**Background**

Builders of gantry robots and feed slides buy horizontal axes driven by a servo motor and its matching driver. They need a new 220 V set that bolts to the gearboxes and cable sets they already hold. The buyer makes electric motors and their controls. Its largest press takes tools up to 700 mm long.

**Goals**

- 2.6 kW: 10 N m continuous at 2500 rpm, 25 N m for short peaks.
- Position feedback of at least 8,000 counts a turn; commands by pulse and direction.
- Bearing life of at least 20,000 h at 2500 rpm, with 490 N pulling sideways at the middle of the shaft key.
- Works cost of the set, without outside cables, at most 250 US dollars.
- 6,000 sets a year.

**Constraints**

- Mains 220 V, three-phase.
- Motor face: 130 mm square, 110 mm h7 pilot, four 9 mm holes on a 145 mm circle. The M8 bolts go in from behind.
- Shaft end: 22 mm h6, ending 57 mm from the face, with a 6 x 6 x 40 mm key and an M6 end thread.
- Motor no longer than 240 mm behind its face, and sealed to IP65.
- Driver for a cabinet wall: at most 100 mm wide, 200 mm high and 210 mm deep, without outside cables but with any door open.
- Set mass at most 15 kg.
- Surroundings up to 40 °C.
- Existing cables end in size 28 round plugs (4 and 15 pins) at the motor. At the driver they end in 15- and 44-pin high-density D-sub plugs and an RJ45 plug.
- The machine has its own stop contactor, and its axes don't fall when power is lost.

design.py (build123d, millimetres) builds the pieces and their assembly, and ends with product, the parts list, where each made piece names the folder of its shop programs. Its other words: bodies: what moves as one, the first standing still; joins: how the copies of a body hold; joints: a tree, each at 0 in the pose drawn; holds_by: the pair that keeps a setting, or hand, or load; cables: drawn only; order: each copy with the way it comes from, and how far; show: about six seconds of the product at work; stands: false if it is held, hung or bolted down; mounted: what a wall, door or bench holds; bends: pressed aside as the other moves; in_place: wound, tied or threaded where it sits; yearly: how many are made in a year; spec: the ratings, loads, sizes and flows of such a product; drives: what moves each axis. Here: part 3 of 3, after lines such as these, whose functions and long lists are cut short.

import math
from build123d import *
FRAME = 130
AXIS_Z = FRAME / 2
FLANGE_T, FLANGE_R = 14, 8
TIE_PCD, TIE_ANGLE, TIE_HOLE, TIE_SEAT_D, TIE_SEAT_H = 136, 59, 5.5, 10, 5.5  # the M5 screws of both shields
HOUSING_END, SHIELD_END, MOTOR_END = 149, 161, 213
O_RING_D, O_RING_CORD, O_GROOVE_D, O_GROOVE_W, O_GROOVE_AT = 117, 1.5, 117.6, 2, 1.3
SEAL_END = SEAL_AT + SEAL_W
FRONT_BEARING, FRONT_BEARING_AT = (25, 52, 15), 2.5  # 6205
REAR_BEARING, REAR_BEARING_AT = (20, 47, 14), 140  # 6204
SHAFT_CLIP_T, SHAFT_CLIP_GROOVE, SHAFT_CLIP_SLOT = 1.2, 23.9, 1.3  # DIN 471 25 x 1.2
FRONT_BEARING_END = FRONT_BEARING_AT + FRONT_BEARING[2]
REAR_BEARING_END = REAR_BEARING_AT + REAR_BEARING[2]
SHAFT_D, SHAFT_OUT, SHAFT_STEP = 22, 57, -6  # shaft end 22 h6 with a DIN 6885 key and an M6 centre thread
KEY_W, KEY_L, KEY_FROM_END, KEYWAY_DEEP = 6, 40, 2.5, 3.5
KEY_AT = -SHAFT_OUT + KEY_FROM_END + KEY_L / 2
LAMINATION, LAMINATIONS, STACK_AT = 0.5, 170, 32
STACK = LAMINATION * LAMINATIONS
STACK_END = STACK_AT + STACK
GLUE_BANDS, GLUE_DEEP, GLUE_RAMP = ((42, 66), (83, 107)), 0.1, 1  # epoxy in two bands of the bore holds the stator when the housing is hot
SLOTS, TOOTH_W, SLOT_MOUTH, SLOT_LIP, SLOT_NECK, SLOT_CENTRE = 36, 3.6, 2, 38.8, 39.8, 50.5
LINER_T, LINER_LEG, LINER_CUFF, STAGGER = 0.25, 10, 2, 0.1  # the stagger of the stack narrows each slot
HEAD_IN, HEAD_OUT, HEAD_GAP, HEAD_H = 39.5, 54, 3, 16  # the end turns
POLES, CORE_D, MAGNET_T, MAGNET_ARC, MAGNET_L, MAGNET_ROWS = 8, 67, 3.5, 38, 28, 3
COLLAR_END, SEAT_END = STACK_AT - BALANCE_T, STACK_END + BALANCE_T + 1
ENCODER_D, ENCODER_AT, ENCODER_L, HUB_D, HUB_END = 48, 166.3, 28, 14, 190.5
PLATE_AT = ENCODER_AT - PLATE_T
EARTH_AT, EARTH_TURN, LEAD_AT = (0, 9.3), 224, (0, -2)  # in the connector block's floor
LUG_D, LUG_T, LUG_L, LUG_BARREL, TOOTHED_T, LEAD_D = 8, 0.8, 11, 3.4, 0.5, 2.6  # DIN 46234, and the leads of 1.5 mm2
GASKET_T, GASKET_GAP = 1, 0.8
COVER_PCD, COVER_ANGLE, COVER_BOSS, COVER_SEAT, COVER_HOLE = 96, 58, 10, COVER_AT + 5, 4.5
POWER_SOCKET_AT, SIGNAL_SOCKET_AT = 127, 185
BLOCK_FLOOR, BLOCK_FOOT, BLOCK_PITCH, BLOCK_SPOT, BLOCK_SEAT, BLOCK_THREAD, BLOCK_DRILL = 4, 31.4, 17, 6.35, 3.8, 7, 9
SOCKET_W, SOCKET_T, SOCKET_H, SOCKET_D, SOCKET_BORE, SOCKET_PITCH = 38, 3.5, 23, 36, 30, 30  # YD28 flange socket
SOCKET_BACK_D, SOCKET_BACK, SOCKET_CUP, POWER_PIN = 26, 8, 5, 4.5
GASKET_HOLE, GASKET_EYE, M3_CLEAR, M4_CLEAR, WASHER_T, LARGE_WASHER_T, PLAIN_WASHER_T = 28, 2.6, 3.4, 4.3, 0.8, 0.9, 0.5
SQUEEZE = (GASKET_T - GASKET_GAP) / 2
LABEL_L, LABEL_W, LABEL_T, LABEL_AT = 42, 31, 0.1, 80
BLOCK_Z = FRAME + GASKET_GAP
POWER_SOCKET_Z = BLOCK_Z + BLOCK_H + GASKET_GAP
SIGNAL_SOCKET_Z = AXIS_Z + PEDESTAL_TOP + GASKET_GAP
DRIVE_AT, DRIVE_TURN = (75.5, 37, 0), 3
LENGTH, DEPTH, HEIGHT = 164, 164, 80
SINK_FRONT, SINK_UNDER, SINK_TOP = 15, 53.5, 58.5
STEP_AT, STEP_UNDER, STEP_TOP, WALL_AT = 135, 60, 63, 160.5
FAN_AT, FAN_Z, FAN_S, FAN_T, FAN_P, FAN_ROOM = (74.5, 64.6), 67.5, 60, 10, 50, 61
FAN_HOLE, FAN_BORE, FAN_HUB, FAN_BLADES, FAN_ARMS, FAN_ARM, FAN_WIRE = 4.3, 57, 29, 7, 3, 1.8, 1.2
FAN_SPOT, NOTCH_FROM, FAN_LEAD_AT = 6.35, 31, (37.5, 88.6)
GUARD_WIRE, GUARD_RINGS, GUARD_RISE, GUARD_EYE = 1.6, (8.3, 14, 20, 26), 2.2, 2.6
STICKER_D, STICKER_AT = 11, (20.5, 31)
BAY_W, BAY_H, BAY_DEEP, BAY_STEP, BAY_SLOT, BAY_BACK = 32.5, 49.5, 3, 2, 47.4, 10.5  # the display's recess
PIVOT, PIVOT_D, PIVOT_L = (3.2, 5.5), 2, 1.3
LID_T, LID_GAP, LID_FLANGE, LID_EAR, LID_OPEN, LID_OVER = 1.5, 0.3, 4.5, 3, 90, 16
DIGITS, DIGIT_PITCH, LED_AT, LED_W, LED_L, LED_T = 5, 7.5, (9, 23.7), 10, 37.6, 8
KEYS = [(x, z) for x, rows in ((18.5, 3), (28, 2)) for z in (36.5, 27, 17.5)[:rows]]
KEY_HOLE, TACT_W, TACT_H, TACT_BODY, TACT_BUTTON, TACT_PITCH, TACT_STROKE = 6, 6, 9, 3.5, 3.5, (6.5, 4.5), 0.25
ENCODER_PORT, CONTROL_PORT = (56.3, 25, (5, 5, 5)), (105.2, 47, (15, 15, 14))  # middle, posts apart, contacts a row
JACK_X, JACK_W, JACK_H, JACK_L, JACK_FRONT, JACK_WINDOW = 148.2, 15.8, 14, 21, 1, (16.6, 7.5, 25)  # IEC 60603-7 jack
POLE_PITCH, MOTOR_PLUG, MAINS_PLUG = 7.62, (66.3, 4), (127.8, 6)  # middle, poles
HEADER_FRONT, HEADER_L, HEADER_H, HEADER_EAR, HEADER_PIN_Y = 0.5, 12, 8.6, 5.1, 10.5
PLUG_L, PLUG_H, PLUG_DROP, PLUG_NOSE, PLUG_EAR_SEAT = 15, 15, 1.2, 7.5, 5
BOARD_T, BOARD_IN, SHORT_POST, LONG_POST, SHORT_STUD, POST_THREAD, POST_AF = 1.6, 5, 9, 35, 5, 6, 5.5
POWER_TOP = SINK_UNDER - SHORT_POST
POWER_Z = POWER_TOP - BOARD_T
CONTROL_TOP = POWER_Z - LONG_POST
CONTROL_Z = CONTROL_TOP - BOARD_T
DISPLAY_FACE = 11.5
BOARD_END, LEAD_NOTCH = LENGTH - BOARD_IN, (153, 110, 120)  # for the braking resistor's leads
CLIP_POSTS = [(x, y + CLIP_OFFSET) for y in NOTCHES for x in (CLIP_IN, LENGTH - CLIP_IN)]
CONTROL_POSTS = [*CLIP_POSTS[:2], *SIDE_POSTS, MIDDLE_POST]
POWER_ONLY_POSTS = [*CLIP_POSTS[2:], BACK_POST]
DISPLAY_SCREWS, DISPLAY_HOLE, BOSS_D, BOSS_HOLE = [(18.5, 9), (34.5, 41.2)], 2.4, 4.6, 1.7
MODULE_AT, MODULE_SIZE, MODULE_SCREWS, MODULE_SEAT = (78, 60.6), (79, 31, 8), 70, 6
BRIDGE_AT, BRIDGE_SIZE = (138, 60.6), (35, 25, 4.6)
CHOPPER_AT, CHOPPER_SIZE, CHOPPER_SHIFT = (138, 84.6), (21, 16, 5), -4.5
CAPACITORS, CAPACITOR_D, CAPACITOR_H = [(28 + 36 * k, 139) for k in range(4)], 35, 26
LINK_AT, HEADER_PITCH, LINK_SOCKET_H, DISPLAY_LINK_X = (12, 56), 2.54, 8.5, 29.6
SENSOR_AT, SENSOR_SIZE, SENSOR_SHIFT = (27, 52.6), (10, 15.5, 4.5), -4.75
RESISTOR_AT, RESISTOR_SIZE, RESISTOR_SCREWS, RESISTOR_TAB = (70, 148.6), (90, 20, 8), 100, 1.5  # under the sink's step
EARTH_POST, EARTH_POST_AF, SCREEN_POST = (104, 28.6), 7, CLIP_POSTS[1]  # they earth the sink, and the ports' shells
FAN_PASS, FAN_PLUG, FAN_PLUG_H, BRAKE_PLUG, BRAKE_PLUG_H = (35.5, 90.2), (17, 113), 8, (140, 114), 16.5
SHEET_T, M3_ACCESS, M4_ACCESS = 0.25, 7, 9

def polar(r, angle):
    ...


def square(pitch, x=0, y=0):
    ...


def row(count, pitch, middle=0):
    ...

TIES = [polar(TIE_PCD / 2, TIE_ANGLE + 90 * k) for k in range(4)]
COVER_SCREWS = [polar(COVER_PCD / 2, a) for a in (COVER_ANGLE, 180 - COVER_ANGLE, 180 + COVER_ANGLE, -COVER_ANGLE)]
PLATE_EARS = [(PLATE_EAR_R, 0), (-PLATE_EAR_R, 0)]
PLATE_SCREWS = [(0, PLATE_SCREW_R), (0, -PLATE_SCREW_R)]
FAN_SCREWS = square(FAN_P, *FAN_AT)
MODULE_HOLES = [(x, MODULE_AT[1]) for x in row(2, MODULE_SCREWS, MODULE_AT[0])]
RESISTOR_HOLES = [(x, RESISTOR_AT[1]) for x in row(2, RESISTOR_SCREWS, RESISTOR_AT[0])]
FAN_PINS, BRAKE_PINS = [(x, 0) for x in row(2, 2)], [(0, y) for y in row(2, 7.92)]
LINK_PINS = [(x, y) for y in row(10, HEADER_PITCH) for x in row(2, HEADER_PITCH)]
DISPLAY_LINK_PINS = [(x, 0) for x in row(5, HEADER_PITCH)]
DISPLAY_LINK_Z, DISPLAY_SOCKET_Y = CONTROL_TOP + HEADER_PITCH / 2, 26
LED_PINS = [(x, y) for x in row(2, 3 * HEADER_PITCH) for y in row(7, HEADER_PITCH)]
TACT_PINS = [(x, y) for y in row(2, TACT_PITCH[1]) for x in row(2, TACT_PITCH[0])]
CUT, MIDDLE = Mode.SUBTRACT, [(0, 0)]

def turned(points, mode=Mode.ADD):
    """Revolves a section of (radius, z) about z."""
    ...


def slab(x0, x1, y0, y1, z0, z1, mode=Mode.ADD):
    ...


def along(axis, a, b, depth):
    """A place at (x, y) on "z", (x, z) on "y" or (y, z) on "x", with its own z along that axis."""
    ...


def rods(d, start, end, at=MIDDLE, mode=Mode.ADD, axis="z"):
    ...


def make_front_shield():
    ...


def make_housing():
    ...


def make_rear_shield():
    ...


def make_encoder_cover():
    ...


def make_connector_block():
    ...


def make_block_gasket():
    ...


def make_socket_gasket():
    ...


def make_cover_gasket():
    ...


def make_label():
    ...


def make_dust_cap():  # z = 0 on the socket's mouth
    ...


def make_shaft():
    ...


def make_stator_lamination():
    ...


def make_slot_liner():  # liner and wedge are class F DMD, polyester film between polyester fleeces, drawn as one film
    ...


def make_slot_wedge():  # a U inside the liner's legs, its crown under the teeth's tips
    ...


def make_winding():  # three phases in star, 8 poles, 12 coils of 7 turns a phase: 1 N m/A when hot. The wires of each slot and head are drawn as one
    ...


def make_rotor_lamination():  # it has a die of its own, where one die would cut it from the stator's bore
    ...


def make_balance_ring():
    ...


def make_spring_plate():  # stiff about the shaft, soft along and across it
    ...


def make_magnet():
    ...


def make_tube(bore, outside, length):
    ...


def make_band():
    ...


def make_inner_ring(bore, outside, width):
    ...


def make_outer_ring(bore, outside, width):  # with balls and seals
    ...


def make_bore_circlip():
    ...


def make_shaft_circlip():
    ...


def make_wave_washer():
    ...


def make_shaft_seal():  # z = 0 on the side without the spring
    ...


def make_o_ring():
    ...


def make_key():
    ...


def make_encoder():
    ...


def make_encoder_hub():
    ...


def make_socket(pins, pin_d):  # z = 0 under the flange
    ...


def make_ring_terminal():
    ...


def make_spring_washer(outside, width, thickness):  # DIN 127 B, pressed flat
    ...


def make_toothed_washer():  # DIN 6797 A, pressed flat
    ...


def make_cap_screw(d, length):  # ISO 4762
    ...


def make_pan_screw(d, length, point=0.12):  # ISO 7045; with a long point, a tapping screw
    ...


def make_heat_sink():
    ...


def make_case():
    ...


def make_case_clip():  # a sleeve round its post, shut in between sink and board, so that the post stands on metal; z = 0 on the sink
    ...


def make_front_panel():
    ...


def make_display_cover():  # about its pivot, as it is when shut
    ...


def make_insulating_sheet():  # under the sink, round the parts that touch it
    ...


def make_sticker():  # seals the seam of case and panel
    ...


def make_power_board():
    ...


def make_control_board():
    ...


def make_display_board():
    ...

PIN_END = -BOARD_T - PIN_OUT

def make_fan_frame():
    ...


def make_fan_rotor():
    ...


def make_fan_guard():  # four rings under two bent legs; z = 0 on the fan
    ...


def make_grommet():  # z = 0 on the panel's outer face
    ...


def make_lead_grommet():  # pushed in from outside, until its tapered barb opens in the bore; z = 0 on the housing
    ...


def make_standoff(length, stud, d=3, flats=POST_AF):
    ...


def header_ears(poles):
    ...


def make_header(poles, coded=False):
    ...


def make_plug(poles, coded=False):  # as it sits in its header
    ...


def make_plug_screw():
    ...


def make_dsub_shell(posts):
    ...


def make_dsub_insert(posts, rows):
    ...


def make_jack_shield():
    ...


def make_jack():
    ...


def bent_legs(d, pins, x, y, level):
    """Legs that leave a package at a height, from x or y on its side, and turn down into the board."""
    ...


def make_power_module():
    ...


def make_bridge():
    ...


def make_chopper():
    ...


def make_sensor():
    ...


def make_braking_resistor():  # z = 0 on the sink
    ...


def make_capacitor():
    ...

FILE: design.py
def strip(pins, low, high):
    """The plastic of a 2.54 pin strip."""
    xs, ys = zip(*pins)
    slab(min(xs) - HEADER_PITCH / 2, max(xs) + HEADER_PITCH / 2, min(ys) - HEADER_PITCH / 2, max(ys) + HEADER_PITCH / 2, low, high)


def make_pin_header(pins, stack):
    with BuildPart() as header:
        strip(pins, 0, 2.5)
        if stack > 5:
            strip(pins, stack - 2.5, stack)
        rods(0.75, PIN_END, stack + 6, pins)
    return header.part


def make_link_socket():
    with BuildPart() as socket:
        strip(LINK_PINS, 0, LINK_SOCKET_H)
        rods(0.8, 1.5, LINK_SOCKET_H, LINK_PINS, CUT)
        rods(0.75, PIN_END, 0, LINK_PINS)
    return socket.part


def make_display_socket():  # lying; about its pins
    mouth, half = DISPLAY_FACE + BOARD_T + 2.7 - DISPLAY_SOCKET_Y, len(DISPLAY_LINK_PINS) * HEADER_PITCH / 2
    with BuildPart() as socket:
        slab(-half, half, mouth, mouth + LINK_SOCKET_H, 0, HEADER_PITCH)
        rods(0.8, mouth, mouth + 7, [(x, HEADER_PITCH / 2) for x, _ in DISPLAY_LINK_PINS], CUT, "y")
        bent_legs(0.75, DISPLAY_LINK_PINS, None, mouth + LINK_SOCKET_H - 0.5, HEADER_PITCH / 2)
    return socket.part


def make_fan_socket():  # with the fan's plug in it
    with BuildPart() as socket:
        slab(-2.95, 2.95, -1.7, 2.8, 0, 6)
        slab(-2.9, 2.9, -1.2, 2.3, 6, FAN_PLUG_H)
        rods(0.6, PIN_END, 0, FAN_PINS)
    return socket.part


def make_resistor_socket():  # with the resistor's plug in it
    with BuildPart() as socket:
        slab(-3.7, 4.8, -5.9, 5.9, 0, 9.4)
        slab(-3.2, 3.8, -5.8, 5.8, 9.4, BRAKE_PLUG_H)
        rods(1.4, PIN_END, 0, BRAKE_PINS)
    return socket.part


def segments(depth, mode):
    """Five figures of eight with their points; a figure's top is toward -x."""
    with BuildSketch(Plane.XY.offset(LED_T)) as figures:
        with Locations(*[(0, y) for y in row(DIGITS, DIGIT_PITCH)]):
            with Locations((-3.3, 0.3), (0, 0), (3.3, -0.3)):
                Rectangle(0.7, 2.8)
            with Locations((-1.65, 2.1), (-1.65, -1.8), (1.65, 1.8), (1.65, -2.1)):
                Rectangle(2.6, 0.7, rotation=-5)
            with Locations((3.4, 2.8)):
                Circle(0.4)
    extrude(figures.sketch, -depth, mode=mode)


def make_led_display():
    with BuildPart() as display:
        slab(-LED_W / 2, LED_W / 2, -LED_L / 2, LED_L / 2, 0, LED_T)
        segments(0.4, CUT)
        rods(0.55, PIN_END, 0, LED_PINS)
    return display.part


def make_key_switch():
    half = TACT_W / 2
    with BuildPart() as body:
        slab(-half, half, -half, half, 0, TACT_BODY)
        rods(TACT_BUTTON + 0.2, TACT_BODY - 0.8 - TACT_STROKE, TACT_BODY, mode=CUT)
        rods(0.7, PIN_END, 1.3, TACT_PINS)
    return body.part


def make_key_button():
    with BuildPart() as button:
        turned([(0, TACT_BODY - 0.8), (TACT_BUTTON / 2, TACT_BODY - 0.8), (TACT_BUTTON / 2, TACT_H, 0.3), (0, TACT_H)])
    return button.part


# ---- Where things stand

MOTOR = Location(Plane((0, 0, AXIS_Z), (-1, 0, 0), (0, 1, 0)))
BLOCK = Location((0, POWER_SOCKET_AT, BLOCK_Z))
DRIVE = Location(DRIVE_AT, (0, 0, DRIVE_TURN))
OVER = (0, 180, 0)
SOCKETS = [(POWER_SOCKET_AT, POWER_SOCKET_Z), (SIGNAL_SOCKET_AT, SIGNAL_SOCKET_Z)]
ON_SOCKETS = [(at, z + SOCKET_T) for y, z in SOCKETS for at in square(SOCKET_PITCH, 0, y)]
SIGNAL_PINS = [(0, 0), *[polar(5, 90 * k) for k in range(4)], *[polar(10, 36 * k) for k in range(10)]]
LUG_Z = BLOCK_FLOOR + TOOTHED_T
ON_SINK = [(at, SINK_UNDER - size[2]) for at, size in ((BRIDGE_AT, BRIDGE_SIZE), (CHOPPER_AT, CHOPPER_SIZE), (SENSOR_AT, SENSOR_SIZE))]
MAGNET_ZS = row(MAGNET_ROWS, MAGNET_L + 0.2, STACK_AT + STACK / 2 - MAGNET_L / 2)


def on_motor(z, x=0, y=0, turn=0, over=False):
    return MOTOR * Location((x, y, z), (0, 0, turn)) * Rotation(180 * over, 0, 0)


def on_drive(x=0, y=0, z=0, turn=0, over=False):
    return DRIVE * Location((x, y, z), (0, 0, turn)) * Rotation(0, 180 * over, 0)


def facing_front(x, y, z):
    return DRIVE * Location((x, y, z), (90, 0, 0))


def point(place, *p):
    return [round(v, 3) for v in (place * Location(p)).position]


def way(place, *v):
    return [round(c, 5) for c in (place * Location(v)).position - place.position]


if __name__ == "__main__":
    stator_lamination, rotor_lamination, liner, magnet = make_stator_lamination(), make_rotor_lamination(), make_slot_liner(), make_magnet()
    balance_ring, o_ring, gasket, dust_cap, clip = make_balance_ring(), make_o_ring(), make_socket_gasket(), make_dust_cap(), make_case_clip()
    m5x20, m4x12_cap, wedge = make_cap_screw(5, 20), make_cap_screw(4, 12), make_slot_wedge()
    washer, large_washer, plain_washer = make_spring_washer(6.2, 1.3, WASHER_T), make_spring_washer(7.6, 1.5, LARGE_WASHER_T), make_tube(3.2, 6, PLAIN_WASHER_T)
    m3x6, m3x10, m3x25, m4x8, m4x12 = (make_pan_screw(*size) for size in ((3, 6), (3, 10), (3, 25), (4, 8), (4, 12)))
    short_post, long_post = make_standoff(SHORT_POST, SHORT_STUD), make_standoff(LONG_POST, POST_THREAD)
    tapping_screw, plug_screw = make_pan_screw(2.2, 8, 0.8), make_plug_screw()
    capacitor, key_switch, key_button = make_capacitor(), make_key_switch(), make_key_button()
    assembly = Compound(children=[
        MOTOR * make_housing(),  # Housing-1
        MOTOR * make_front_shield(),  # Front shield-1
        MOTOR * make_rear_shield(),  # Rear shield-1
        MOTOR * make_encoder_cover(),  # Encoder cover-1
        *[on_motor(STACK_AT + k * LAMINATION) * stator_lamination for k in range(LAMINATIONS)],  # Stator lamination
        *[on_motor(STACK_AT - LINER_CUFF, turn=k * 360 / SLOTS) * liner for k in range(SLOTS)],  # Slot liner
        *[on_motor(STACK_AT - LINER_CUFF, turn=k * 360 / SLOTS) * wedge for k in range(SLOTS)],  # Slot wedge
        MOTOR * make_winding(),  # Winding-1
        MOTOR * make_shaft(),  # Shaft-1
        MOTOR * along("y", 0, KEY_AT, SHAFT_D / 2 - KEYWAY_DEEP) * Rotation(0, 0, 180) * make_key(),  # Key-1
        *[on_motor(STACK_AT + k * LAMINATION) * rotor_lamination for k in range(LAMINATIONS)],  # Rotor lamination
        *[on_motor(z) * balance_ring for z in (COLLAR_END, STACK_END)],  # Balance ring
        *[on_motor(z, turn=k * 360 / POLES) * magnet for z in MAGNET_ZS for k in range(POLES)],  # Magnet
        on_motor(STACK_AT) * make_band(),  # Magnet band-1
        on_motor(FRONT_BEARING_AT) * make_inner_ring(*FRONT_BEARING),  # Front bearing inner ring-1
        on_motor(FRONT_BEARING_AT) * make_outer_ring(*FRONT_BEARING),  # Front bearing outer ring-1
        on_motor(REAR_BEARING_AT) * make_inner_ring(*REAR_BEARING),  # Rear bearing inner ring-1
        on_motor(REAR_BEARING_AT) * make_outer_ring(*REAR_BEARING),  # Rear bearing outer ring-1
        on_motor(FRONT_BEARING_END) * make_bore_circlip(),  # Bore circlip-1
        on_motor(FRONT_BEARING_AT - SHAFT_CLIP_T) * make_shaft_circlip(),  # Shaft circlip-1
        on_motor(REAR_BEARING_END) * make_wave_washer(),  # Wave washer-1
        on_motor(SEAL_END, over=True) * make_shaft_seal(),  # Shaft seal-1
        *[on_motor(face + side * (O_GROOVE_AT + O_GROOVE_W / 2)) * o_ring for face, side in ((FLANGE_T, 1), (HOUSING_END, -1))],  # O-ring

        *[on_motor(z, *at, over=over) * m5x20 for z, over in ((TIE_SEAT_H, True), (SHIELD_END - TIE_SEAT_H, False)) for at in TIES],  # Shield screw
        MOTOR * make_encoder(),  # Encoder-1
        MOTOR * make_encoder_hub(),  # Encoder hub-1
        on_motor(HUB_END) * m4x12_cap,  # Hub screw-1
        on_motor(PLATE_AT) * make_spring_plate(),  # Spring plate-1
        *[on_motor(PLATE_AT, *at, over=True) * m3x6 for at in PLATE_SCREWS],  # Plate screw
        *[on_motor(ENCODER_AT, *at) * m3x6 for at in PLATE_EARS],  # Plate screw
        on_motor(SHIELD_END - SQUEEZE) * make_cover_gasket(),  # Cover gasket-1
        *[on_motor(COVER_SEAT, *at) * m4x12_cap for at in COVER_SCREWS],  # Cover screw
        BLOCK * Location((*LEAD_AT, -GASKET_GAP)) * make_lead_grommet(),  # Lead grommet-1
        BLOCK * make_connector_block(),  # Connector block-1
        BLOCK * Location((*EARTH_AT, BLOCK_FLOOR)) * make_toothed_washer(),  # Toothed washer-1
        BLOCK * Location((*EARTH_AT, LUG_Z), (0, 0, EARTH_TURN)) * make_ring_terminal(),  # Earth lug-1
        BLOCK * Location((*EARTH_AT, LUG_Z + LUG_T)) * large_washer,  # Earth washer-1
        BLOCK * Location((*EARTH_AT, LUG_Z + LUG_T + LARGE_WASHER_T)) * m4x12,  # Earth screw-1
        Location((0, POWER_SOCKET_AT, FRAME - SQUEEZE)) * make_block_gasket(),  # Block gasket-1
        *[Location((*at, BLOCK_Z + BLOCK_SEAT)) * washer for at in square(BLOCK_PITCH, 0, POWER_SOCKET_AT)],  # Block washer
        *[Location((*at, BLOCK_Z + BLOCK_SEAT + WASHER_T)) * m3x10 for at in square(BLOCK_PITCH, 0, POWER_SOCKET_AT)],  # Block screw
        *[Location((0, y, z - GASKET_GAP - SQUEEZE)) * gasket for y, z in SOCKETS],  # Socket gasket
        Location((0, *SOCKETS[0])) * make_socket(square(2 * POWER_PIN), 2.5),  # Power socket-1
        Location((0, *SOCKETS[1])) * make_socket(SIGNAL_PINS, 1.4),  # Encoder socket-1
        *[Location((*at, z)) * plain_washer for at, z in ON_SOCKETS],  # Plain washer
        *[Location((*at, z + PLAIN_WASHER_T)) * washer for at, z in ON_SOCKETS],  # Socket washer
        *[Location((*at, z + PLAIN_WASHER_T + WASHER_T)) * m3x10 for at, z in ON_SOCKETS],  # Socket screw
        *[Location((0, y, z + SOCKET_H)) * dust_cap for y, z in SOCKETS],  # Dust cap
        Location((0, LABEL_AT, FRAME)) * make_label(),  # Rating label-1

        DRIVE * make_heat_sink(),  # Heat sink-1
        DRIVE * make_case(),  # Case-1
        DRIVE * make_front_panel(),  # Front panel-1
        DRIVE * along("x", *STICKER_AT, LENGTH) * make_sticker(),  # Seal sticker-1
        on_drive(*PIVOT, turn=-LID_OPEN) * make_display_cover(),  # Display cover-1
        on_drive(*FAN_AT, FAN_Z) * make_fan_frame(),  # Fan frame-1
        on_drive(*FAN_AT, FAN_Z) * make_fan_rotor(),  # Fan rotor-1
        on_drive(*FAN_AT, FAN_Z + FAN_T) * make_fan_guard(),  # Fan guard-1
        *[on_drive(*at, FAN_Z + FAN_T + GUARD_WIRE) * m3x25 for at in FAN_SCREWS],  # Fan screw
        on_drive(*FAN_LEAD_AT, SINK_TOP) * make_grommet(),  # Grommet-1
        on_drive(z=SINK_UNDER - SHEET_T) * make_insulating_sheet(),  # Insulating sheet-1
        on_drive(*RESISTOR_AT, STEP_UNDER, over=True) * make_braking_resistor(),  # Braking resistor-1
        *[on_drive(*at, STEP_UNDER - RESISTOR_TAB, over=True) * washer for at in RESISTOR_HOLES],  # Resistor washer
        *[on_drive(*at, STEP_UNDER - RESISTOR_TAB - WASHER_T, over=True) * m3x6 for at in RESISTOR_HOLES],  # Resistor screw
        on_drive(*EARTH_POST, SINK_UNDER, over=True) * make_standoff(SHORT_POST, SHORT_STUD, 4, EARTH_POST_AF),  # Earth standoff-1
        on_drive(*EARTH_POST, POWER_Z, over=True) * large_washer,  # Earth washer-2
        on_drive(*EARTH_POST, POWER_Z - LARGE_WASHER_T, over=True) * m4x8,  # Board earth screw-1
        *[on_drive(x, y, SINK_UNDER, 180 * (x > LENGTH / 2)) * clip for x, y in CLIP_POSTS],  # Case clip
        *[on_drive(*at, SINK_UNDER, over=True) * short_post for at in (*CONTROL_POSTS, *POWER_ONLY_POSTS)],  # Short standoff
        on_drive(z=POWER_Z) * make_power_board(),  # Power board-1
        on_drive(*MODULE_AT, POWER_TOP) * make_power_module(),  # Power module-1
        on_drive(*BRIDGE_AT, POWER_TOP) * make_bridge(),  # Bridge rectifier-1
        on_drive(*CHOPPER_AT, POWER_TOP) * make_chopper(),  # Braking transistor-1
        on_drive(*SENSOR_AT, POWER_TOP) * make_sensor(),  # Heat sensor-1
        *[on_drive(*at, POWER_Z, over=True) * capacitor for at in CAPACITORS],  # Bus capacitor
        on_drive(MAINS_PLUG[0], 0, POWER_TOP) * make_header(MAINS_PLUG[1], coded=True),  # Mains header-1
        on_drive(MOTOR_PLUG[0], 0, POWER_TOP) * make_header(MOTOR_PLUG[1]),  # Motor header-1
        on_drive(*FAN_PLUG, POWER_Z, over=True) * make_fan_socket(),  # Fan socket-1
        on_drive(*BRAKE_PLUG, POWER_Z, over=True) * make_resistor_socket(),  # Resistor socket-1
        on_drive(*LINK_AT, POWER_Z, over=True) * make_pin_header(LINK_PINS, LONG_POST - LINK_SOCKET_H),  # Link header-1
        *[on_drive(*at, SINK_UNDER - MODULE_SEAT, over=True) * large_washer for at in MODULE_HOLES],  # Module washer
        *[on_drive(*at, SINK_UNDER - MODULE_SEAT - LARGE_WASHER_T, over=True) * m4x12 for at in MODULE_HOLES],  # Module screw
        *[on_drive(*at, z, over=True) * washer for at, z in ON_SINK],  # Semiconductor washer
        *[on_drive(*at, z - WASHER_T, over=True) * m3x10 for at, z in ON_SINK],  # Semiconductor screw
        *[on_drive(*at, POWER_Z, over=True) * m3x6 for at in POWER_ONLY_POSTS],  # Board screw
        *[on_drive(*at, POWER_Z, over=True) * long_post for at in CONTROL_POSTS],  # Long standoff
        on_drive(z=CONTROL_Z) * make_control_board(),  # Control board-1
        *[on_drive(*at, CONTROL_Z, over=True) * m3x6 for at in CONTROL_POSTS],  # Board screw
        on_drive(CONTROL_PORT[0], 0, CONTROL_TOP) * make_dsub_shell(CONTROL_PORT[1]),  # Control port shell-1
        on_drive(CONTROL_PORT[0], 0, CONTROL_TOP) * make_dsub_insert(*CONTROL_PORT[1:]),  # Control port-1
        on_drive(ENCODER_PORT[0], 0, CONTROL_TOP) * make_dsub_shell(ENCODER_PORT[1]),  # Encoder port shell-1
        on_drive(ENCODER_PORT[0], 0, CONTROL_TOP) * make_dsub_insert(*ENCODER_PORT[1:]),  # Encoder port-1
        on_drive(JACK_X, 0, CONTROL_TOP) * make_jack_shield(),  # Serial jack shield-1
        on_drive(JACK_X, 0, CONTROL_TOP) * make_jack(),  # Serial jack-1
        on_drive(*LINK_AT, CONTROL_TOP) * make_link_socket(),  # Link socket-1
        on_drive(DISPLAY_LINK_X, DISPLAY_SOCKET_Y, CONTROL_TOP) * make_display_socket(),  # Display socket-1
        facing_front(0, DISPLAY_FACE + BOARD_T, 0) * make_display_board(),  # Display board-1
        facing_front(LED_AT[0], DISPLAY_FACE, LED_AT[1]) * make_led_display(),  # LED display-1
        *[facing_front(x, DISPLAY_FACE, z) * key_switch for x, z in KEYS],  # Key switch
        *[facing_front(x, DISPLAY_FACE, z) * key_button for x, z in KEYS],  # Key button
        facing_front(DISPLAY_LINK_X, DISPLAY_FACE + BOARD_T, DISPLAY_LINK_Z) * Rotation(OVER) * make_pin_header(DISPLAY_LINK_PINS, 2.5),  # Display header-1
        *[facing_front(x, DISPLAY_FACE + BOARD_T, z) * Rotation(OVER) * tapping_screw for x, z in DISPLAY_SCREWS],  # Display screw
        on_drive(MAINS_PLUG[0], 0, POWER_TOP) * make_plug(MAINS_PLUG[1], coded=True),  # Mains plug-1
        on_drive(MOTOR_PLUG[0], 0, POWER_TOP) * make_plug(MOTOR_PLUG[1]),  # Motor plug-1
        *[facing_front(middle + x, HEADER_FRONT - PLUG_EAR_SEAT, POWER_TOP + z) * plug_screw for middle, poles in (MAINS_PLUG, MOTOR_PLUG) for x, z in header_ears(poles)],  # Plug screw
    ])


def copies(name, last, first=1):
    return [f"{name}-{k}" for k in range(first, last + 1)]


def made(name, material, finish, **more):
    return {name: {"folder": name.lower().replace(" ", "_"), "material": material, "finish": finish, **more}}


def bought(name, sold_as, material, finish, grams, **more):
    return {name: {"bought": sold_as, "material": material, "finish": finish, "grams": grams, **more}}


def thread(d, start, end, male=False):
    return {"male": male, "d": d, "pitch": {2.5: 0.45, 3: 0.5, 4: 0.7}[d], "from": start, "to": end}


def standoff(name, length, stud, d=3, flats=POST_AF):
    threads = [thread(d, [0, 0, -0.75], [0, 0, -stud], True), thread(d, [0, 0, length], [0, 0, length - POST_THREAD])]
    return bought(name, f"male-female hexagon standoff M{d} x {length} + {stud}, {flats} across flats, brass", "brass", "brass", round(0.007 * flats**2 * length, 1), threads=threads)


def header(name, poles, more=""):
    threads = [thread(2.5, [x, HEADER_FRONT, z], [x, HEADER_FRONT + 7, z]) for x, z in header_ears(poles)]
    return bought(name, f"flanged terminal header 7.62, {poles} poles, right angle, 630 V 29 A{more}", "PA6 V0", "#c9cdcc plastic", 1.2 * poles, threads=threads)


def laminations(front, back):
    """The stator's, between two places along the shaft."""
    return STATOR[round((front - STACK_AT) / LAMINATION):round((back - STACK_AT) / LAMINATION)]


def put(what, source, travel):
    return {"put": [what] if isinstance(what, str) else what, "from": source, "travel": travel}


def each(names, source, travel):
    return [put(name, source, travel) for name in names]


def lead(d, finish, place, *stations):
    """A cable through (point, direction) in a unit's own axes."""
    return {"d": d, "finish": finish, "through": [["frame", point(place, *p), way(place, *Vector(v).normalized())] for p, v in stations]}


UP, DOWN, FRONT, BACK = [0, 0, 1], [0, 0, -1], [0, -1, 0], [0, 1, 0]
DRIVE_FRONT, DRIVE_BACK = way(DRIVE, 0, -1, 0), way(DRIVE, 0, 1, 0)
STATOR, CORE = copies("Stator lamination", LAMINATIONS), copies("Rotor lamination", LAMINATIONS)
MAGNETS, LINERS, WEDGES = copies("Magnet", POLES * MAGNET_ROWS), copies("Slot liner", SLOTS), copies("Slot wedge", SLOTS)
BONDED = [name for band in GLUE_BANDS for name in laminations(*band)]
SHRUNK = [name for name in STATOR if not any(name in laminations(front - GLUE_RAMP, back + GLUE_RAMP) for front, back in GLUE_BANDS)]
ON_HEAT_SINK, ON_POWER_BOARD = ["Power module-1", "Bridge rectifier-1", "Braking transistor-1", "Heat sensor-1"], ["Mains header-1", "Motor header-1"]
UNDER_POWER_BOARD = [*copies("Bus capacitor", len(CAPACITORS)), "Link header-1", "Fan socket-1", "Resistor socket-1"]
ON_CONTROL_BOARD = ["Control port-1", "Encoder port-1", "Serial jack-1", "Link socket-1", "Display socket-1"]
ON_DISPLAY_BOARD = ["LED display-1", *copies("Key switch", len(KEYS)), "Display header-1"]
CUP_Z, LUG_WAY = POWER_SOCKET_Z - BLOCK_Z - SOCKET_BACK - SOCKET_CUP, (*polar(1, EARTH_TURN), 0)
FAN_UNIT, ENCODER_UNIT = "axial fan with brushless motor, 60 x 60 x 10, 24 V 2 W, 27 m3/h", "incremental hollow-shaft encoder 48 x 28, 2500 lines with UVW, line driver, 5 V 0.2 A"
TACT_UNIT, JACK_UNIT = "tactile switch 6 x 6 x 9, through-hole, 1.6 N", "shielded RJ45 jack 8P8C, right angle"
PORT_44, PORT_15 = "high-density D-sub socket, 44 contacts, right angle", "high-density D-sub socket, 15 contacts, right angle"
M3_WASHER = ("spring lock washer M3, DIN 127 B, 3.1 x 6.2 x 0.8", "zinc steel", "zinc steel", 0.11)
M4_WASHER = ("spring lock washer M4, DIN 127 B, 4.1 x 7.6 x 0.9", "zinc steel", "zinc steel", 0.19)
BLACK, BEIGE = "#17181a paint", "#b4b29c plastic"

product = {
    "name": "AC servo motor 130ST-M10025, 2.6 kW, with drive",
    "yearly": 6000,
    "pieces": {
        **made("Housing", "aluminium 6063-T6", "#17181a anodised aluminium"),
        **made("Front shield", "aluminium A380", "aluminium", inside=BLACK),  # painted black but for its machined faces
        **made("Rear shield", "aluminium A380", BLACK),
        **made("Encoder cover", "aluminium A380", BLACK),
        **made("Connector block", "aluminium A380", BLACK),
        **made("Stator lamination", "electrical steel M400-50A", "steel"),
        **made("Rotor lamination", "electrical steel M400-50A", "steel"),
        **made("Slot liner", "PET", "white plastic", flexible=True),  # liner and wedge are springy film, pinched as they go into the slot
        **made("Slot wedge", "PET", "white plastic", flexible=True),
        **made("Shaft", "steel C45", "bright steel"),
        **made("Balance ring", "stainless steel 303", "stainless steel"),
        **made("Spring plate", "stainless spring steel 301", "stainless steel", flexible=True),
        **made("Block gasket", "rubber NBR", "black rubber"),
        **made("Socket gasket", "rubber NBR", "black rubber"),
        **made("Cover gasket", "rubber NBR", "black rubber"),
        **made("Dust cap", "rubber NBR", "#35373a rubber"),
        **made("Rating label", "PET", "white plastic"),
        **made("Seal sticker", "PET", "white plastic"),
        **made("Heat sink", "aluminium 6063-T6", "aluminium"),
        **made("Case", "ABS V0", BEIGE),
        **made("Front panel", "ABS V0", BEIGE),
        **made("Case clip", "ABS V0", BEIGE),
        **made("Display cover", "PC", "#6f6252 clear plastic", flexible=True),
        **made("Insulating sheet", "PC V0", "black plastic"),
        **made("Power board", "FR4", "green"),
        **made("Control board", "FR4", "green"),
        **made("Display board", "FR4", "green"),
        **bought("Winding", "enamelled copper wire 3 x 0.8, class F, as a three-phase motor winding 220 V 10 A, 84 turns a phase", "copper", "copper", 1350),  # only wire, phase paper and varnish are bought
        **bought("Magnet", "NdFeB arc magnet N35SH, R37 x R33.5 x 28, 38 degrees", "neodymium", "nickel", 17.2),
        **bought("Magnet band", "resin-impregnated glass-fibre banding tape 0.3", "glass fibre", "#c9b458 plastic", 11),
        **bought("Key", "parallel key DIN6885 A 6 x 6 x 40, steel C45", "steel C45", "bright steel", 10.5),
        "Front bearing inner ring": {"bought": "BEARING 6205"}, "Front bearing outer ring": {"bought": "BEARING 6205"},
        "Rear bearing inner ring": {"bought": "BEARING 6204"}, "Rear bearing outer ring": {"bought": "BEARING 6204"},
        **bought("Bore circlip", "bore circlip DIN 472 52 x 2, groove 55 x 2.15", "spring steel", "blackened spring steel", 8.8),
        **bought("Shaft circlip", "shaft circlip DIN 471 25 x 1.2, groove 23.9 x 1.3", "spring steel", "blackened spring steel", 1.8),
        **bought("Wave washer", "wave spring washer for bearing 6204, 46.6 x 39.2 x 0.6, free height 3.6, 90 N at 2.2", "spring steel", "bright steel", 2.3, flexible=True),
        **bought("Shaft seal", "rotary shaft seal 25 x 40 x 5, type AS, nbr", "rubber", "black rubber", 8.5),
        "O-ring": {"bought": "ORING 117x1.5"},
        **bought("Encoder", ENCODER_UNIT, "aluminium", "black plastic", 85, threads=[thread(3, [x, y, ENCODER_AT], [x, y, ENCODER_AT + 7]) for x, y in PLATE_SCREWS]),
        **bought("Encoder hub", ENCODER_UNIT, "stainless steel", "stainless steel", 22),
        **bought("Power socket", "YD28 flange socket, 4 pins, 500 V 25 A, IP65", "zinc", BLACK, 65),
        **bought("Encoder socket", "YD28 flange socket, 15 pins, 250 V 5 A, IP65", "zinc", BLACK, 65),
        **bought("Earth lug", "bare ring terminal DIN 46234, 1.5 mm2, M4", "copper, tinned", "tin", 0.6),
        **bought("Lead grommet", "silicone rubber push-in grommet for a 10 mm hole, 10 x 7, 5 mm panel", "silicone rubber", "black rubber", 0.7),
        # The motor's and the fan's screws go in with medium thread locker, which also seals their threads
        "Shield screw": {"bought": "ISO4762 M5x20", "finish": "zinc steel"}, "Cover screw": {"bought": "ISO4762 M4x12", "finish": "zinc steel"},
        "Hub screw": {"bought": "ISO4762 M4x12"}, **bought("Plain washer", "small plain washer M3, ISO 7092, 3.2 x 6 x 0.5", "zinc steel", "zinc steel", 0.08),
        **{name: {"bought": f"ISO7045 {size}", "finish": "zinc steel"} for name, size in (
            ("Earth screw", "M4x12"), ("Plate screw", "M3x6"), ("Block screw", "M3x10"), ("Socket screw", "M3x10"), ("Fan screw", "M3x25"),
            ("Module screw", "M4x12"), ("Semiconductor screw", "M3x10"), ("Board screw", "M3x6"), ("Board earth screw", "M4x8"), ("Resistor screw", "M3x6"))},
        "Display screw": {"bought": "TAPPING 2.2x8"},
        **bought("Block washer", *M3_WASHER), **bought("Socket washer", *M3_WASHER), **bought("Semiconductor washer", *M3_WASHER), **bought("Resistor washer", *M3_WASHER),
        **bought("Earth washer", *M4_WASHER), **bought("Module washer", *M4_WASHER),
        **bought("Toothed washer", "toothed lock washer M4, DIN 6797 A, 4.3 x 8 x 0.5", "zinc steel", "zinc steel", 0.11),  # bites through the paint
        **bought("Fan frame", FAN_UNIT, "pbt, glass-filled", "black plastic", 17),
        **bought("Fan rotor", FAN_UNIT, "pbt, glass-filled, on a steel ring magnet", "black plastic", 10),
        **bought("Fan guard", "wire finger guard for a 60 fan", "steel", "chrome", 8),
        **bought("Grommet", "rubber grommet for an 8 mm hole, 8 x 5, 1.5 mm panel", "rubber", "black rubber", 0.5),
        **standoff("Short standoff", SHORT_POST, SHORT_STUD), **standoff("Long standoff", LONG_POST, POST_THREAD), **standoff("Earth standoff", SHORT_POST, SHORT_STUD, 4, EARTH_POST_AF),
        **bought("Power module", "intelligent power module, six IGBTs with gate drivers, 600 V 50 A, DIP 79 x 31", "epoxy", "black plastic", 50),
        **bought("Bridge rectifier", "three-phase bridge rectifier 800 V 35 A, in line, insulated", "epoxy", "black plastic", 10),
        **bought("Braking transistor", "IGBT 600 V 30 A, fully insulated TO-247", "epoxy", "black plastic", 6),
        **bought("Braking resistor", "aluminium-cased wirewound resistor 50 ohm 40 W, 110 x 20 x 8, with two silicone leads", "aluminium", "aluminium", 38),
        **bought("Heat sensor", "NTC thermistor 10k, fully insulated TO-220", "epoxy", "black plastic", 2),
        # Each carries about 2.7 A of ripple at rated power, which such a can bears at 60 C and 300 Hz
        **bought("Bus capacitor", "snap-in electrolytic capacitor 390 uF 400 V, 105 C, 35 x 26", "aluminium", "black plastic", 38),
        **header("Mains header", MAINS_PLUG[1], ", with a coding key"), **header("Motor header", MOTOR_PLUG[1]),
        **bought("Mains plug", "flanged screw terminal plug 7.62, 6 poles, 630 V 29 A, coded", "PA6 V0", "#d5d9d8 plastic", 14),
        **bought("Motor plug", "flanged screw terminal plug 7.62, 4 poles, 630 V 29 A", "PA6 V0", "#d5d9d8 plastic", 10),
        **bought("Plug screw", "slotted flange screw M2.5 x 10", "steel", "zinc steel", 0.6, threads=[thread(2.5, [0, 0, 0], [0, 0, -10], True)]),
        **bought("Fan socket", "keyed PH socket and plug, 2 poles, upright, 2 A", "PA6 V0", "white plastic", 0.3),
        **bought("Resistor socket", "keyed VH socket and plug, 2 poles 7.92 apart, upright, 10 A", "PA6 V0", "white plastic", 1.5),
        **bought("Link header", "stacking pin header 2.54, 2 x 10, 26.5 high", "brass", "black plastic", 3),
        **bought("Link socket", "pin socket 2.54, 2 x 10", "PBT", "black plastic", 1.6),
        **bought("Display header", "pin header 2.54, 1 x 5", "brass", "black plastic", 0.4),
        **bought("Display socket", "pin socket 2.54, 1 x 5, right angle", "PBT", "black plastic", 0.5),
        **bought("Control port", PORT_44, "PBT", "black plastic", 12), **bought("Control port shell", PORT_44, "steel", "nickel", 6),
        **bought("Encoder port", PORT_15, "PBT", "black plastic", 6), **bought("Encoder port shell", PORT_15, "steel", "nickel", 4),
        **bought("Serial jack", JACK_UNIT, "PBT", "black plastic", 3), **bought("Serial jack shield", JACK_UNIT, "brass", "nickel", 2),
        **bought("LED display", "seven-segment LED display, 5 digits 0.28 inch, red, common anode", "epoxy", "black plastic", 4, inside="light grey plastic"),
        **bought("Key switch", TACT_UNIT, "pa6", "black plastic", 0.25), **bought("Key button", TACT_UNIT, "pom", "black plastic", 0.09),
    },
    "bodies": {
        "frame": [],
        "rotor": ["Shaft-1", "Key-1", *CORE, *MAGNETS, "Magnet band-1", *copies("Balance ring", 2), "Front bearing inner ring-1", "Rear bearing inner ring-1",
                  "Shaft circlip-1", "Encoder hub-1", "Hub screw-1"],
        "fan": ["Fan rotor-1"],
        "cover": ["Display cover-1"],
        **{f"key {k + 1}": [f"Key button-{k + 1}"] for k in range(len(KEYS))},
    },
    "joins": [
        *[[a, b, "weld"] for a, b in zip(STATOR, STATOR[1:])],  # the stack is pressed on a mandrel, then laser-welded down in the four notches
        *[[name, "Housing-1", "press"] for name in SHRUNK],  # the housing is shrunk on at 150 C
        *[[name, "Housing-1", "glue"] for name in BONDED],  # class F epoxy, which sets while the housing is hot, and so fills the gap at any running heat
        *[[a, b, "weld"] for a, b in zip(CORE, CORE[1:])],  # pressed on a keyed mandrel, then laser-welded down four of the keys
        *[[name, other, "glue"] for name in LINERS for other in ("Winding-1", STATOR[LAMINATIONS // 2])],  # varnish bonds each to every lamination
        *[[name, "Winding-1", "glue"] for name in WEDGES],
        *[[name, "Shaft-1", "press"] for name in (*CORE, *copies("Balance ring", 2), "Key-1", "Front bearing inner ring-1", "Rear bearing inner ring-1")],
        *[[name, CORE[(2 * (k // POLES) + 1) * LAMINATIONS // (2 * MAGNET_ROWS)], "glue"] for k, name in enumerate(MAGNETS)],  # each tile is bonded to every lamination under it
        *[[name, "Magnet band-1", "glue"] for name in MAGNETS],
        ["Front bearing outer ring-1", "Front shield-1", "press"], ["Shaft seal-1", "Front shield-1", "press"],
        ["Bore circlip-1", "Front shield-1", "snap"], ["Shaft circlip-1", "Shaft-1", "snap"],
        ["Dust cap-1", "Power socket-1", "press"], ["Dust cap-2", "Encoder socket-1", "press"],
        ["Grommet-1", "Heat sink-1", "snap"], ["Lead grommet-1", "Housing-1", "snap"],
        ["Rating label-1", "Housing-1", "glue"], ["Seal sticker-1", "Case-1", "glue"], ["Insulating sheet-1", "Heat sink-1", "glue"],
        *[[name, "Power board-1", "solder"] for name in (*ON_HEAT_SINK, *ON_POWER_BOARD, *UNDER_POWER_BOARD)],
        *[[name, "Control board-1", "solder"] for name in ON_CONTROL_BOARD],
        *[[name, "Display board-1", "solder"] for name in ON_DISPLAY_BOARD],
        *[[name, "Case-1", "snap"] for name in (*copies("Case clip", 4), "Front panel-1")],
    ],
    "joints": [
        {"name": "shaft", "type": "hinge", "on": "frame", "moves": "rotor", "at": [0, FRONT_BEARING_AT, AXIS_Z], "axis": BACK},
        {"name": "fan", "type": "hinge", "on": "frame", "moves": "fan", "at": point(DRIVE, *FAN_AT, FAN_Z), "axis": UP},
        # Open, its detent holds the cover; shut, its hook
        {"name": "cover", "type": "hinge", "on": "frame", "moves": "cover", "at": point(DRIVE, *PIVOT, BAY_STEP), "axis": UP, "range": [-LID_OVER, LID_OPEN],
         "holds_by": ["Display cover-1", "Front panel-1"]},
        *[{"name": f"key {k + 1}", "type": "slide", "on": "frame", "moves": f"key {k + 1}", "at": point(DRIVE, x, DISPLAY_FACE - TACT_H, z), "axis": DRIVE_BACK, "range": [0, TACT_STROKE]}
          for k, (x, z) in enumerate(KEYS)],
    ],
    "bends": [["Display cover-1", "Front panel-1"]],
    "drives": [
        {"joint": "shaft", "by": ["Winding-1", "Magnet-1"], "rated": 10, "peak": 25, "speed": 2500 * 6, "brake": False},
        {"joint": "fan", "by": ["Fan frame-1", "Fan rotor-1"], "rated": 0.002, "peak": 0.004, "speed": 4200 * 6, "brake": False},
    ],
    # Rails: mains 220 V, three phases of 12 A (on one phase, half the power) on the six-pole plug -> three fuses T16A -> varistors -> bridge
    #   -> PTC charging resistor and 35 A relay -> bus 310 V 10 A, 1560 uF, with a bleeder.
    #   Bus -> power module -> 50 A current sensors -> U, V, W on the four-pole plug, 10 A, 25 A at peak torque -> the user's cable -> power socket -> three leads -> winding.
    #   The module's return passes a shunt of 10 milliohms, by which it trips itself at 48 A. The sensor on the heat sink tells the processor when to run the fan, and when to stop.
    #   Bus -> braking transistor -> two leads -> braking resistor, 2.7 kW at 370 V; and P and B on the six-pole plug, for an outside one of 30 ohms or more beside it.
    #   Bus -> isolated supply 24 V 0.42 A -> fan 0.08 A (its two leads, sleeved); 24 V -> isolated 15 V 0.2 A -> gate drivers and relay, on the live side.
    #   24 V -> 5 V 0.6 A -> link header -> control board -> display, and by a resetting fuse, the 15-pin port, the user's cable and the encoder socket the encoder 0.2 A.
    #   5 V -> 3.3 V 0.15 A, once on each large board -> processor, line receivers, isolators, current sensors. Without it the isolators hold all gates off.
    #   Earth: both plugs -> planes -> earth standoff -> heat sink -> a front post -> the ports' shells and 0 V; power socket -> earth lead -> screw -> housing and block.
    #   Stop: the machine's stop button opens the enable input on the 44-pin port, which blocks all gate signals, and drops its mains contactor. The motor has no brake.
    # The user's mains and motor cables are screwed into the two plugs
    # The processor switches the module by a program that is no part of this design
    # The motor's leads are sleeved, and 50 longer than drawn, so that a socket can be lifted out and soldered
    "cables": [
        *[lead(LEAD_D, f"{colour} plastic", BLOCK, *[((LEAD_AT[0] + x / 3.1, LEAD_AT[1] + y / 3.1, z), UP) for z in (AXIS_Z + HEAD_OUT - 0.6 - BLOCK_Z, -1)],
               ((x, y, CUP_Z), (x, y - LEAD_AT[1], 18))) for colour, (x, y) in zip(("red", "yellow", "blue"), square(2 * POWER_PIN)[1:])],
        lead(LEAD_D, "green plastic", BLOCK, ((EARTH_AT[0] + LUG_L * LUG_WAY[0], EARTH_AT[1] + LUG_L * LUG_WAY[1], LUG_Z + LUG_BARREL / 2), LUG_WAY),
             ((-10.3, -4.1, 7.6), (0, -1, 0.35)), ((-1.2, -12, 10.4), (1, 0, 0.1)), ((8, -4.1, 11.5), (0, 1, 0.1)), ((POWER_PIN + 0.8, POWER_PIN - 1, CUP_Z + 1.5), (-0.6, 0.8, 0.1))),
        lead(4.5, "grey plastic", MOTOR, ((0, ENCODER_D / 2 + 2, SIGNAL_SOCKET_AT), (0, 1, 0)), ((0, SIGNAL_SOCKET_Z - AXIS_Z - SOCKET_BACK - SOCKET_CUP, SIGNAL_SOCKET_AT), (0, 1, 0))),
        *[lead(FAN_WIRE, f"{colour} plastic", DRIVE, ((FAN_AT[0] - FAN_S / 2, FAN_LEAD_AT[1] + side, FAN_Z + 2), (-1, 0, 0)),
               *[((x, y + side, z), DOWN) for (x, y), z in ((FAN_LEAD_AT, SINK_TOP + 2), (FAN_LEAD_AT, SINK_UNDER), (FAN_PASS, POWER_Z - 3))],
               ((FAN_PASS[0] - 9, FAN_PASS[1] + side, POWER_Z - 13), (-1, 0, 0)),
               *[((FAN_PLUG[0] + side, y, POWER_Z - FAN_PLUG_H - 6), BACK) for y in (FAN_PLUG[1] - 13, FAN_PLUG[1] - 6)], ((FAN_PLUG[0] + side, FAN_PLUG[1], POWER_Z - FAN_PLUG_H), UP))
          for colour, (side, _) in zip(("red", "black"), FAN_PINS)],
        *[lead(2, "white rubber", DRIVE, ((RESISTOR_AT[0] + RESISTOR_SIZE[0] / 2, RESISTOR_AT[1] + 1.6 * side, STEP_UNDER - 4.5), (1, 0, 0)),
               ((138, RESISTOR_AT[1] + 1.2 * side, POWER_TOP + 8), (1, 0, -0.3)), ((BOARD_END - 3 + side / 3, LEAD_NOTCH[2] + 6, POWER_TOP + 5), FRONT),
               *[((BOARD_END - 3 + side / 3, BRAKE_PLUG[1] + 1 + side / 2, z), DOWN) for z in (POWER_Z - 2, POWER_Z - BRAKE_PLUG_H)],
               ((BRAKE_PLUG[0] + 8, BRAKE_PLUG[1] + 0.8 * side, POWER_Z - BRAKE_PLUG_H - 8), (-1, 0, 0)), ((BRAKE_PLUG[0], BRAKE_PLUG[1] + side, POWER_Z - BRAKE_PLUG_H), UP))
          for _, side in BRAKE_PINS],
    ],
    "order": [
        {"group": "stator", "steps": [  # the wedges go in with the coils, before the heads are shaped
            {"put": [STATOR[0]]}, *each(STATOR[1:], BACK, 5), put(LINERS, BACK, 100), put(WEDGES, BACK, 100), {"put": ["Winding-1"], "in_place": "wound"},
            put("Housing-1", FRONT, 140), put("Lead grommet-1", UP, 15)]},
        {"group": "core", "steps": [{"put": [CORE[0]]}, *each(CORE[1:], BACK, 5)]},
        {"group": "rotor", "steps": [  # balanced at the end by drilling its two rings
            {"put": ["Shaft-1"]}, *each(["Balance ring-1", "@core"], BACK, 165), *[put(MAGNETS[k:k + POLES], BACK, 165) for k in range(0, len(MAGNETS), POLES)],
            put("Balance ring-2", BACK, 75), {"put": ["Magnet band-1"], "in_place": "wound"}, put(["Rear bearing inner ring-1", "Rear bearing outer ring-1"], BACK, 50)]},

        {"group": "front end", "steps": [
            {"put": ["Front shield-1"]}, put(["Front bearing inner ring-1", "Front bearing outer ring-1"], BACK, 25), put("Bore circlip-1", BACK, 10), put("O-ring-1", BACK, 10),
            put("@rotor", BACK, 90), put("Shaft circlip-1", FRONT, 65), put("Shaft seal-1", FRONT, 65), put("Key-1", UP, 70)]},
        {"group": "rear end", "steps": [{"put": ["Rear shield-1"]}, *each(["O-ring-2", "Wave washer-1"], FRONT, 20)]},
        {"group": "encoder", "steps": [{"put": ["Encoder-1", "Encoder hub-1"]}, put("Spring plate-1", FRONT, 10), put(copies("Plate screw", 2), FRONT, 12)]},
        {"group": "rear cover", "steps": [  # its lead is plugged into the encoder before it goes on
            {"put": ["Encoder cover-1"]}, put("Socket gasket-2", UP, 15), put("Encoder socket-1", UP, 20),
            *[put(copies(name, 8, 5), UP, 40) for name in ("Plain washer", "Socket washer", "Socket screw")]]},
        {"group": "motor", "steps": [
            {"put": ["@stator"]}, put("@front end", FRONT, 180), put(copies("Shield screw", 4), FRONT, 30), put("@rear end", BACK, 50), put(copies("Shield screw", 8, 5), BACK, 30),
            put("Block gasket-1", UP, 10), put("Connector block-1", UP, 10), put(copies("Block washer", 4), UP, 25), put(copies("Block screw", 4), UP, 35),
            *each(["Toothed washer-1", "Earth lug-1", "Earth washer-1", "Earth screw-1"], UP, 35),
            put("Socket gasket-1", UP, 10), put("Power socket-1", UP, 20), *[put(copies(name, 4), UP, 40) for name in ("Plain washer", "Socket washer", "Socket screw")],
            put("@encoder", BACK, 30), put("Hub screw-1", BACK, 20), put(copies("Plate screw", 4, 3), BACK, 40),
            put("Cover gasket-1", BACK, 40), put("@rear cover", BACK, 40), put(copies("Cover screw", 4), BACK, 60),
            put(copies("Dust cap", 2), UP, 30),  # each strap's end is tucked under its flange before the screws are tightened
            put("Rating label-1", UP, 10)]},
        {"group": "power stage", "steps": [{"put": ["Power board-1"]}, put(ON_POWER_BOARD, UP, 10), put(UNDER_POWER_BOARD, DOWN, 10)]},
        {"group": "controller", "steps": [
            {"put": ["Control board-1"]}, put(["Control port-1", "Control port shell-1"], UP, 10), put(["Encoder port-1", "Encoder port shell-1"], UP, 10),
            put(["Serial jack-1", "Serial jack shield-1"], UP, 10), put(["Link socket-1", "Display socket-1"], UP, 10)]},
        {"group": "display", "steps": [
            {"put": ["Display board-1"]}, put("LED display-1", DRIVE_FRONT, 10), *[put([f"Key switch-{k + 1}", f"Key button-{k + 1}"], DRIVE_FRONT, 12) for k in range(len(KEYS))],
            put("Display header-1", DRIVE_BACK, 10)]},
        {"group": "front", "steps": [{"put": ["Front panel-1"]}, put("@display", DRIVE_BACK, 30), put(copies("Display screw", 2), DRIVE_BACK, 20), put("Display cover-1", DRIVE_FRONT, 15)]},
        {"group": "drive", "steps": [
            {"put": ["Heat sink-1"]}, put(["Fan frame-1", "Fan rotor-1"], UP, 25), put("Fan guard-1", UP, 10), put(copies("Fan screw", 4), UP, 30),
            put("Grommet-1", DOWN, 60),  # slit, round the leads once their plug is through
            put("Insulating sheet-1", DOWN, 60), put([*copies("Short standoff", 8), "Earth standoff-1"], DOWN, 65), put(copies("Case clip", 4), DOWN, 60),
            put([*ON_HEAT_SINK, "Braking resistor-1"], DOWN, 65),  # on heat-conducting paste
            put([*copies("Module washer", 2), *copies("Semiconductor washer", 3), *copies("Resistor washer", 2)], DOWN, 65),
            put([*copies("Module screw", 2), *copies("Semiconductor screw", 3), *copies("Resistor screw", 2)], DOWN, 65),
            put("@power stage", DOWN, 60),  # the fan's plug is led through it, and the resistor's round its edge
            put([*copies("Board screw", 3), *copies("Long standoff", 5), "Earth washer-2"], DOWN, 55),
            put("Board earth screw-1", DOWN, 55),  # what lies on the sink is soldered only now, with all screws tight
            put("@controller", DOWN, 25), put(copies("Board screw", 8, 4), DOWN, 15),
            put("Case-1", DOWN, 65), put("@front", DRIVE_FRONT, 30), put("Seal sticker-1", way(DRIVE, 1, 0, 0), 10),
            put(["Mains plug-1", "Motor plug-1"], DRIVE_FRONT, 15), put(copies("Plug screw", 4), DRIVE_FRONT, 25)]},
        {"put": ["@motor"]}, put("@drive", UP, 200),
    ],
    "show": [{"move": {"cover": LID_OPEN}, "seconds": 0.7}, {"move": {"cover": 0}, "seconds": 0.7}, {"move": {"key 4": TACT_STROKE}, "seconds": 0.2}, {"move": {"key 4": 0}, "seconds": 0.2},
             {"move": {"shaft": 1080, "fan": 1800}, "seconds": 2.2}, {"move": {"shaft": 900, "fan": 2400}, "seconds": 0.8}, {"move": {"shaft": 0, "fan": 3600}, "seconds": 1.4}],
    "stands": False,
    "mounted": ["Front shield-1", "Heat sink-1"],  # the motor is bolted to its machine, the drive to a cabinet's wall
    "spec": {
        "grams": 11500 + 1800,
        "volts": 220, "watts": 2600,
        "mates": [["Front shield-1", "PCD 145"]],
        "loads": [{"joint": "shaft", "newton_metres": 25}, {"on": "Shaft-1", "newtons": 490, "way": DOWN, "at": [0, KEY_AT, AXIS_Z]}],
    },
}
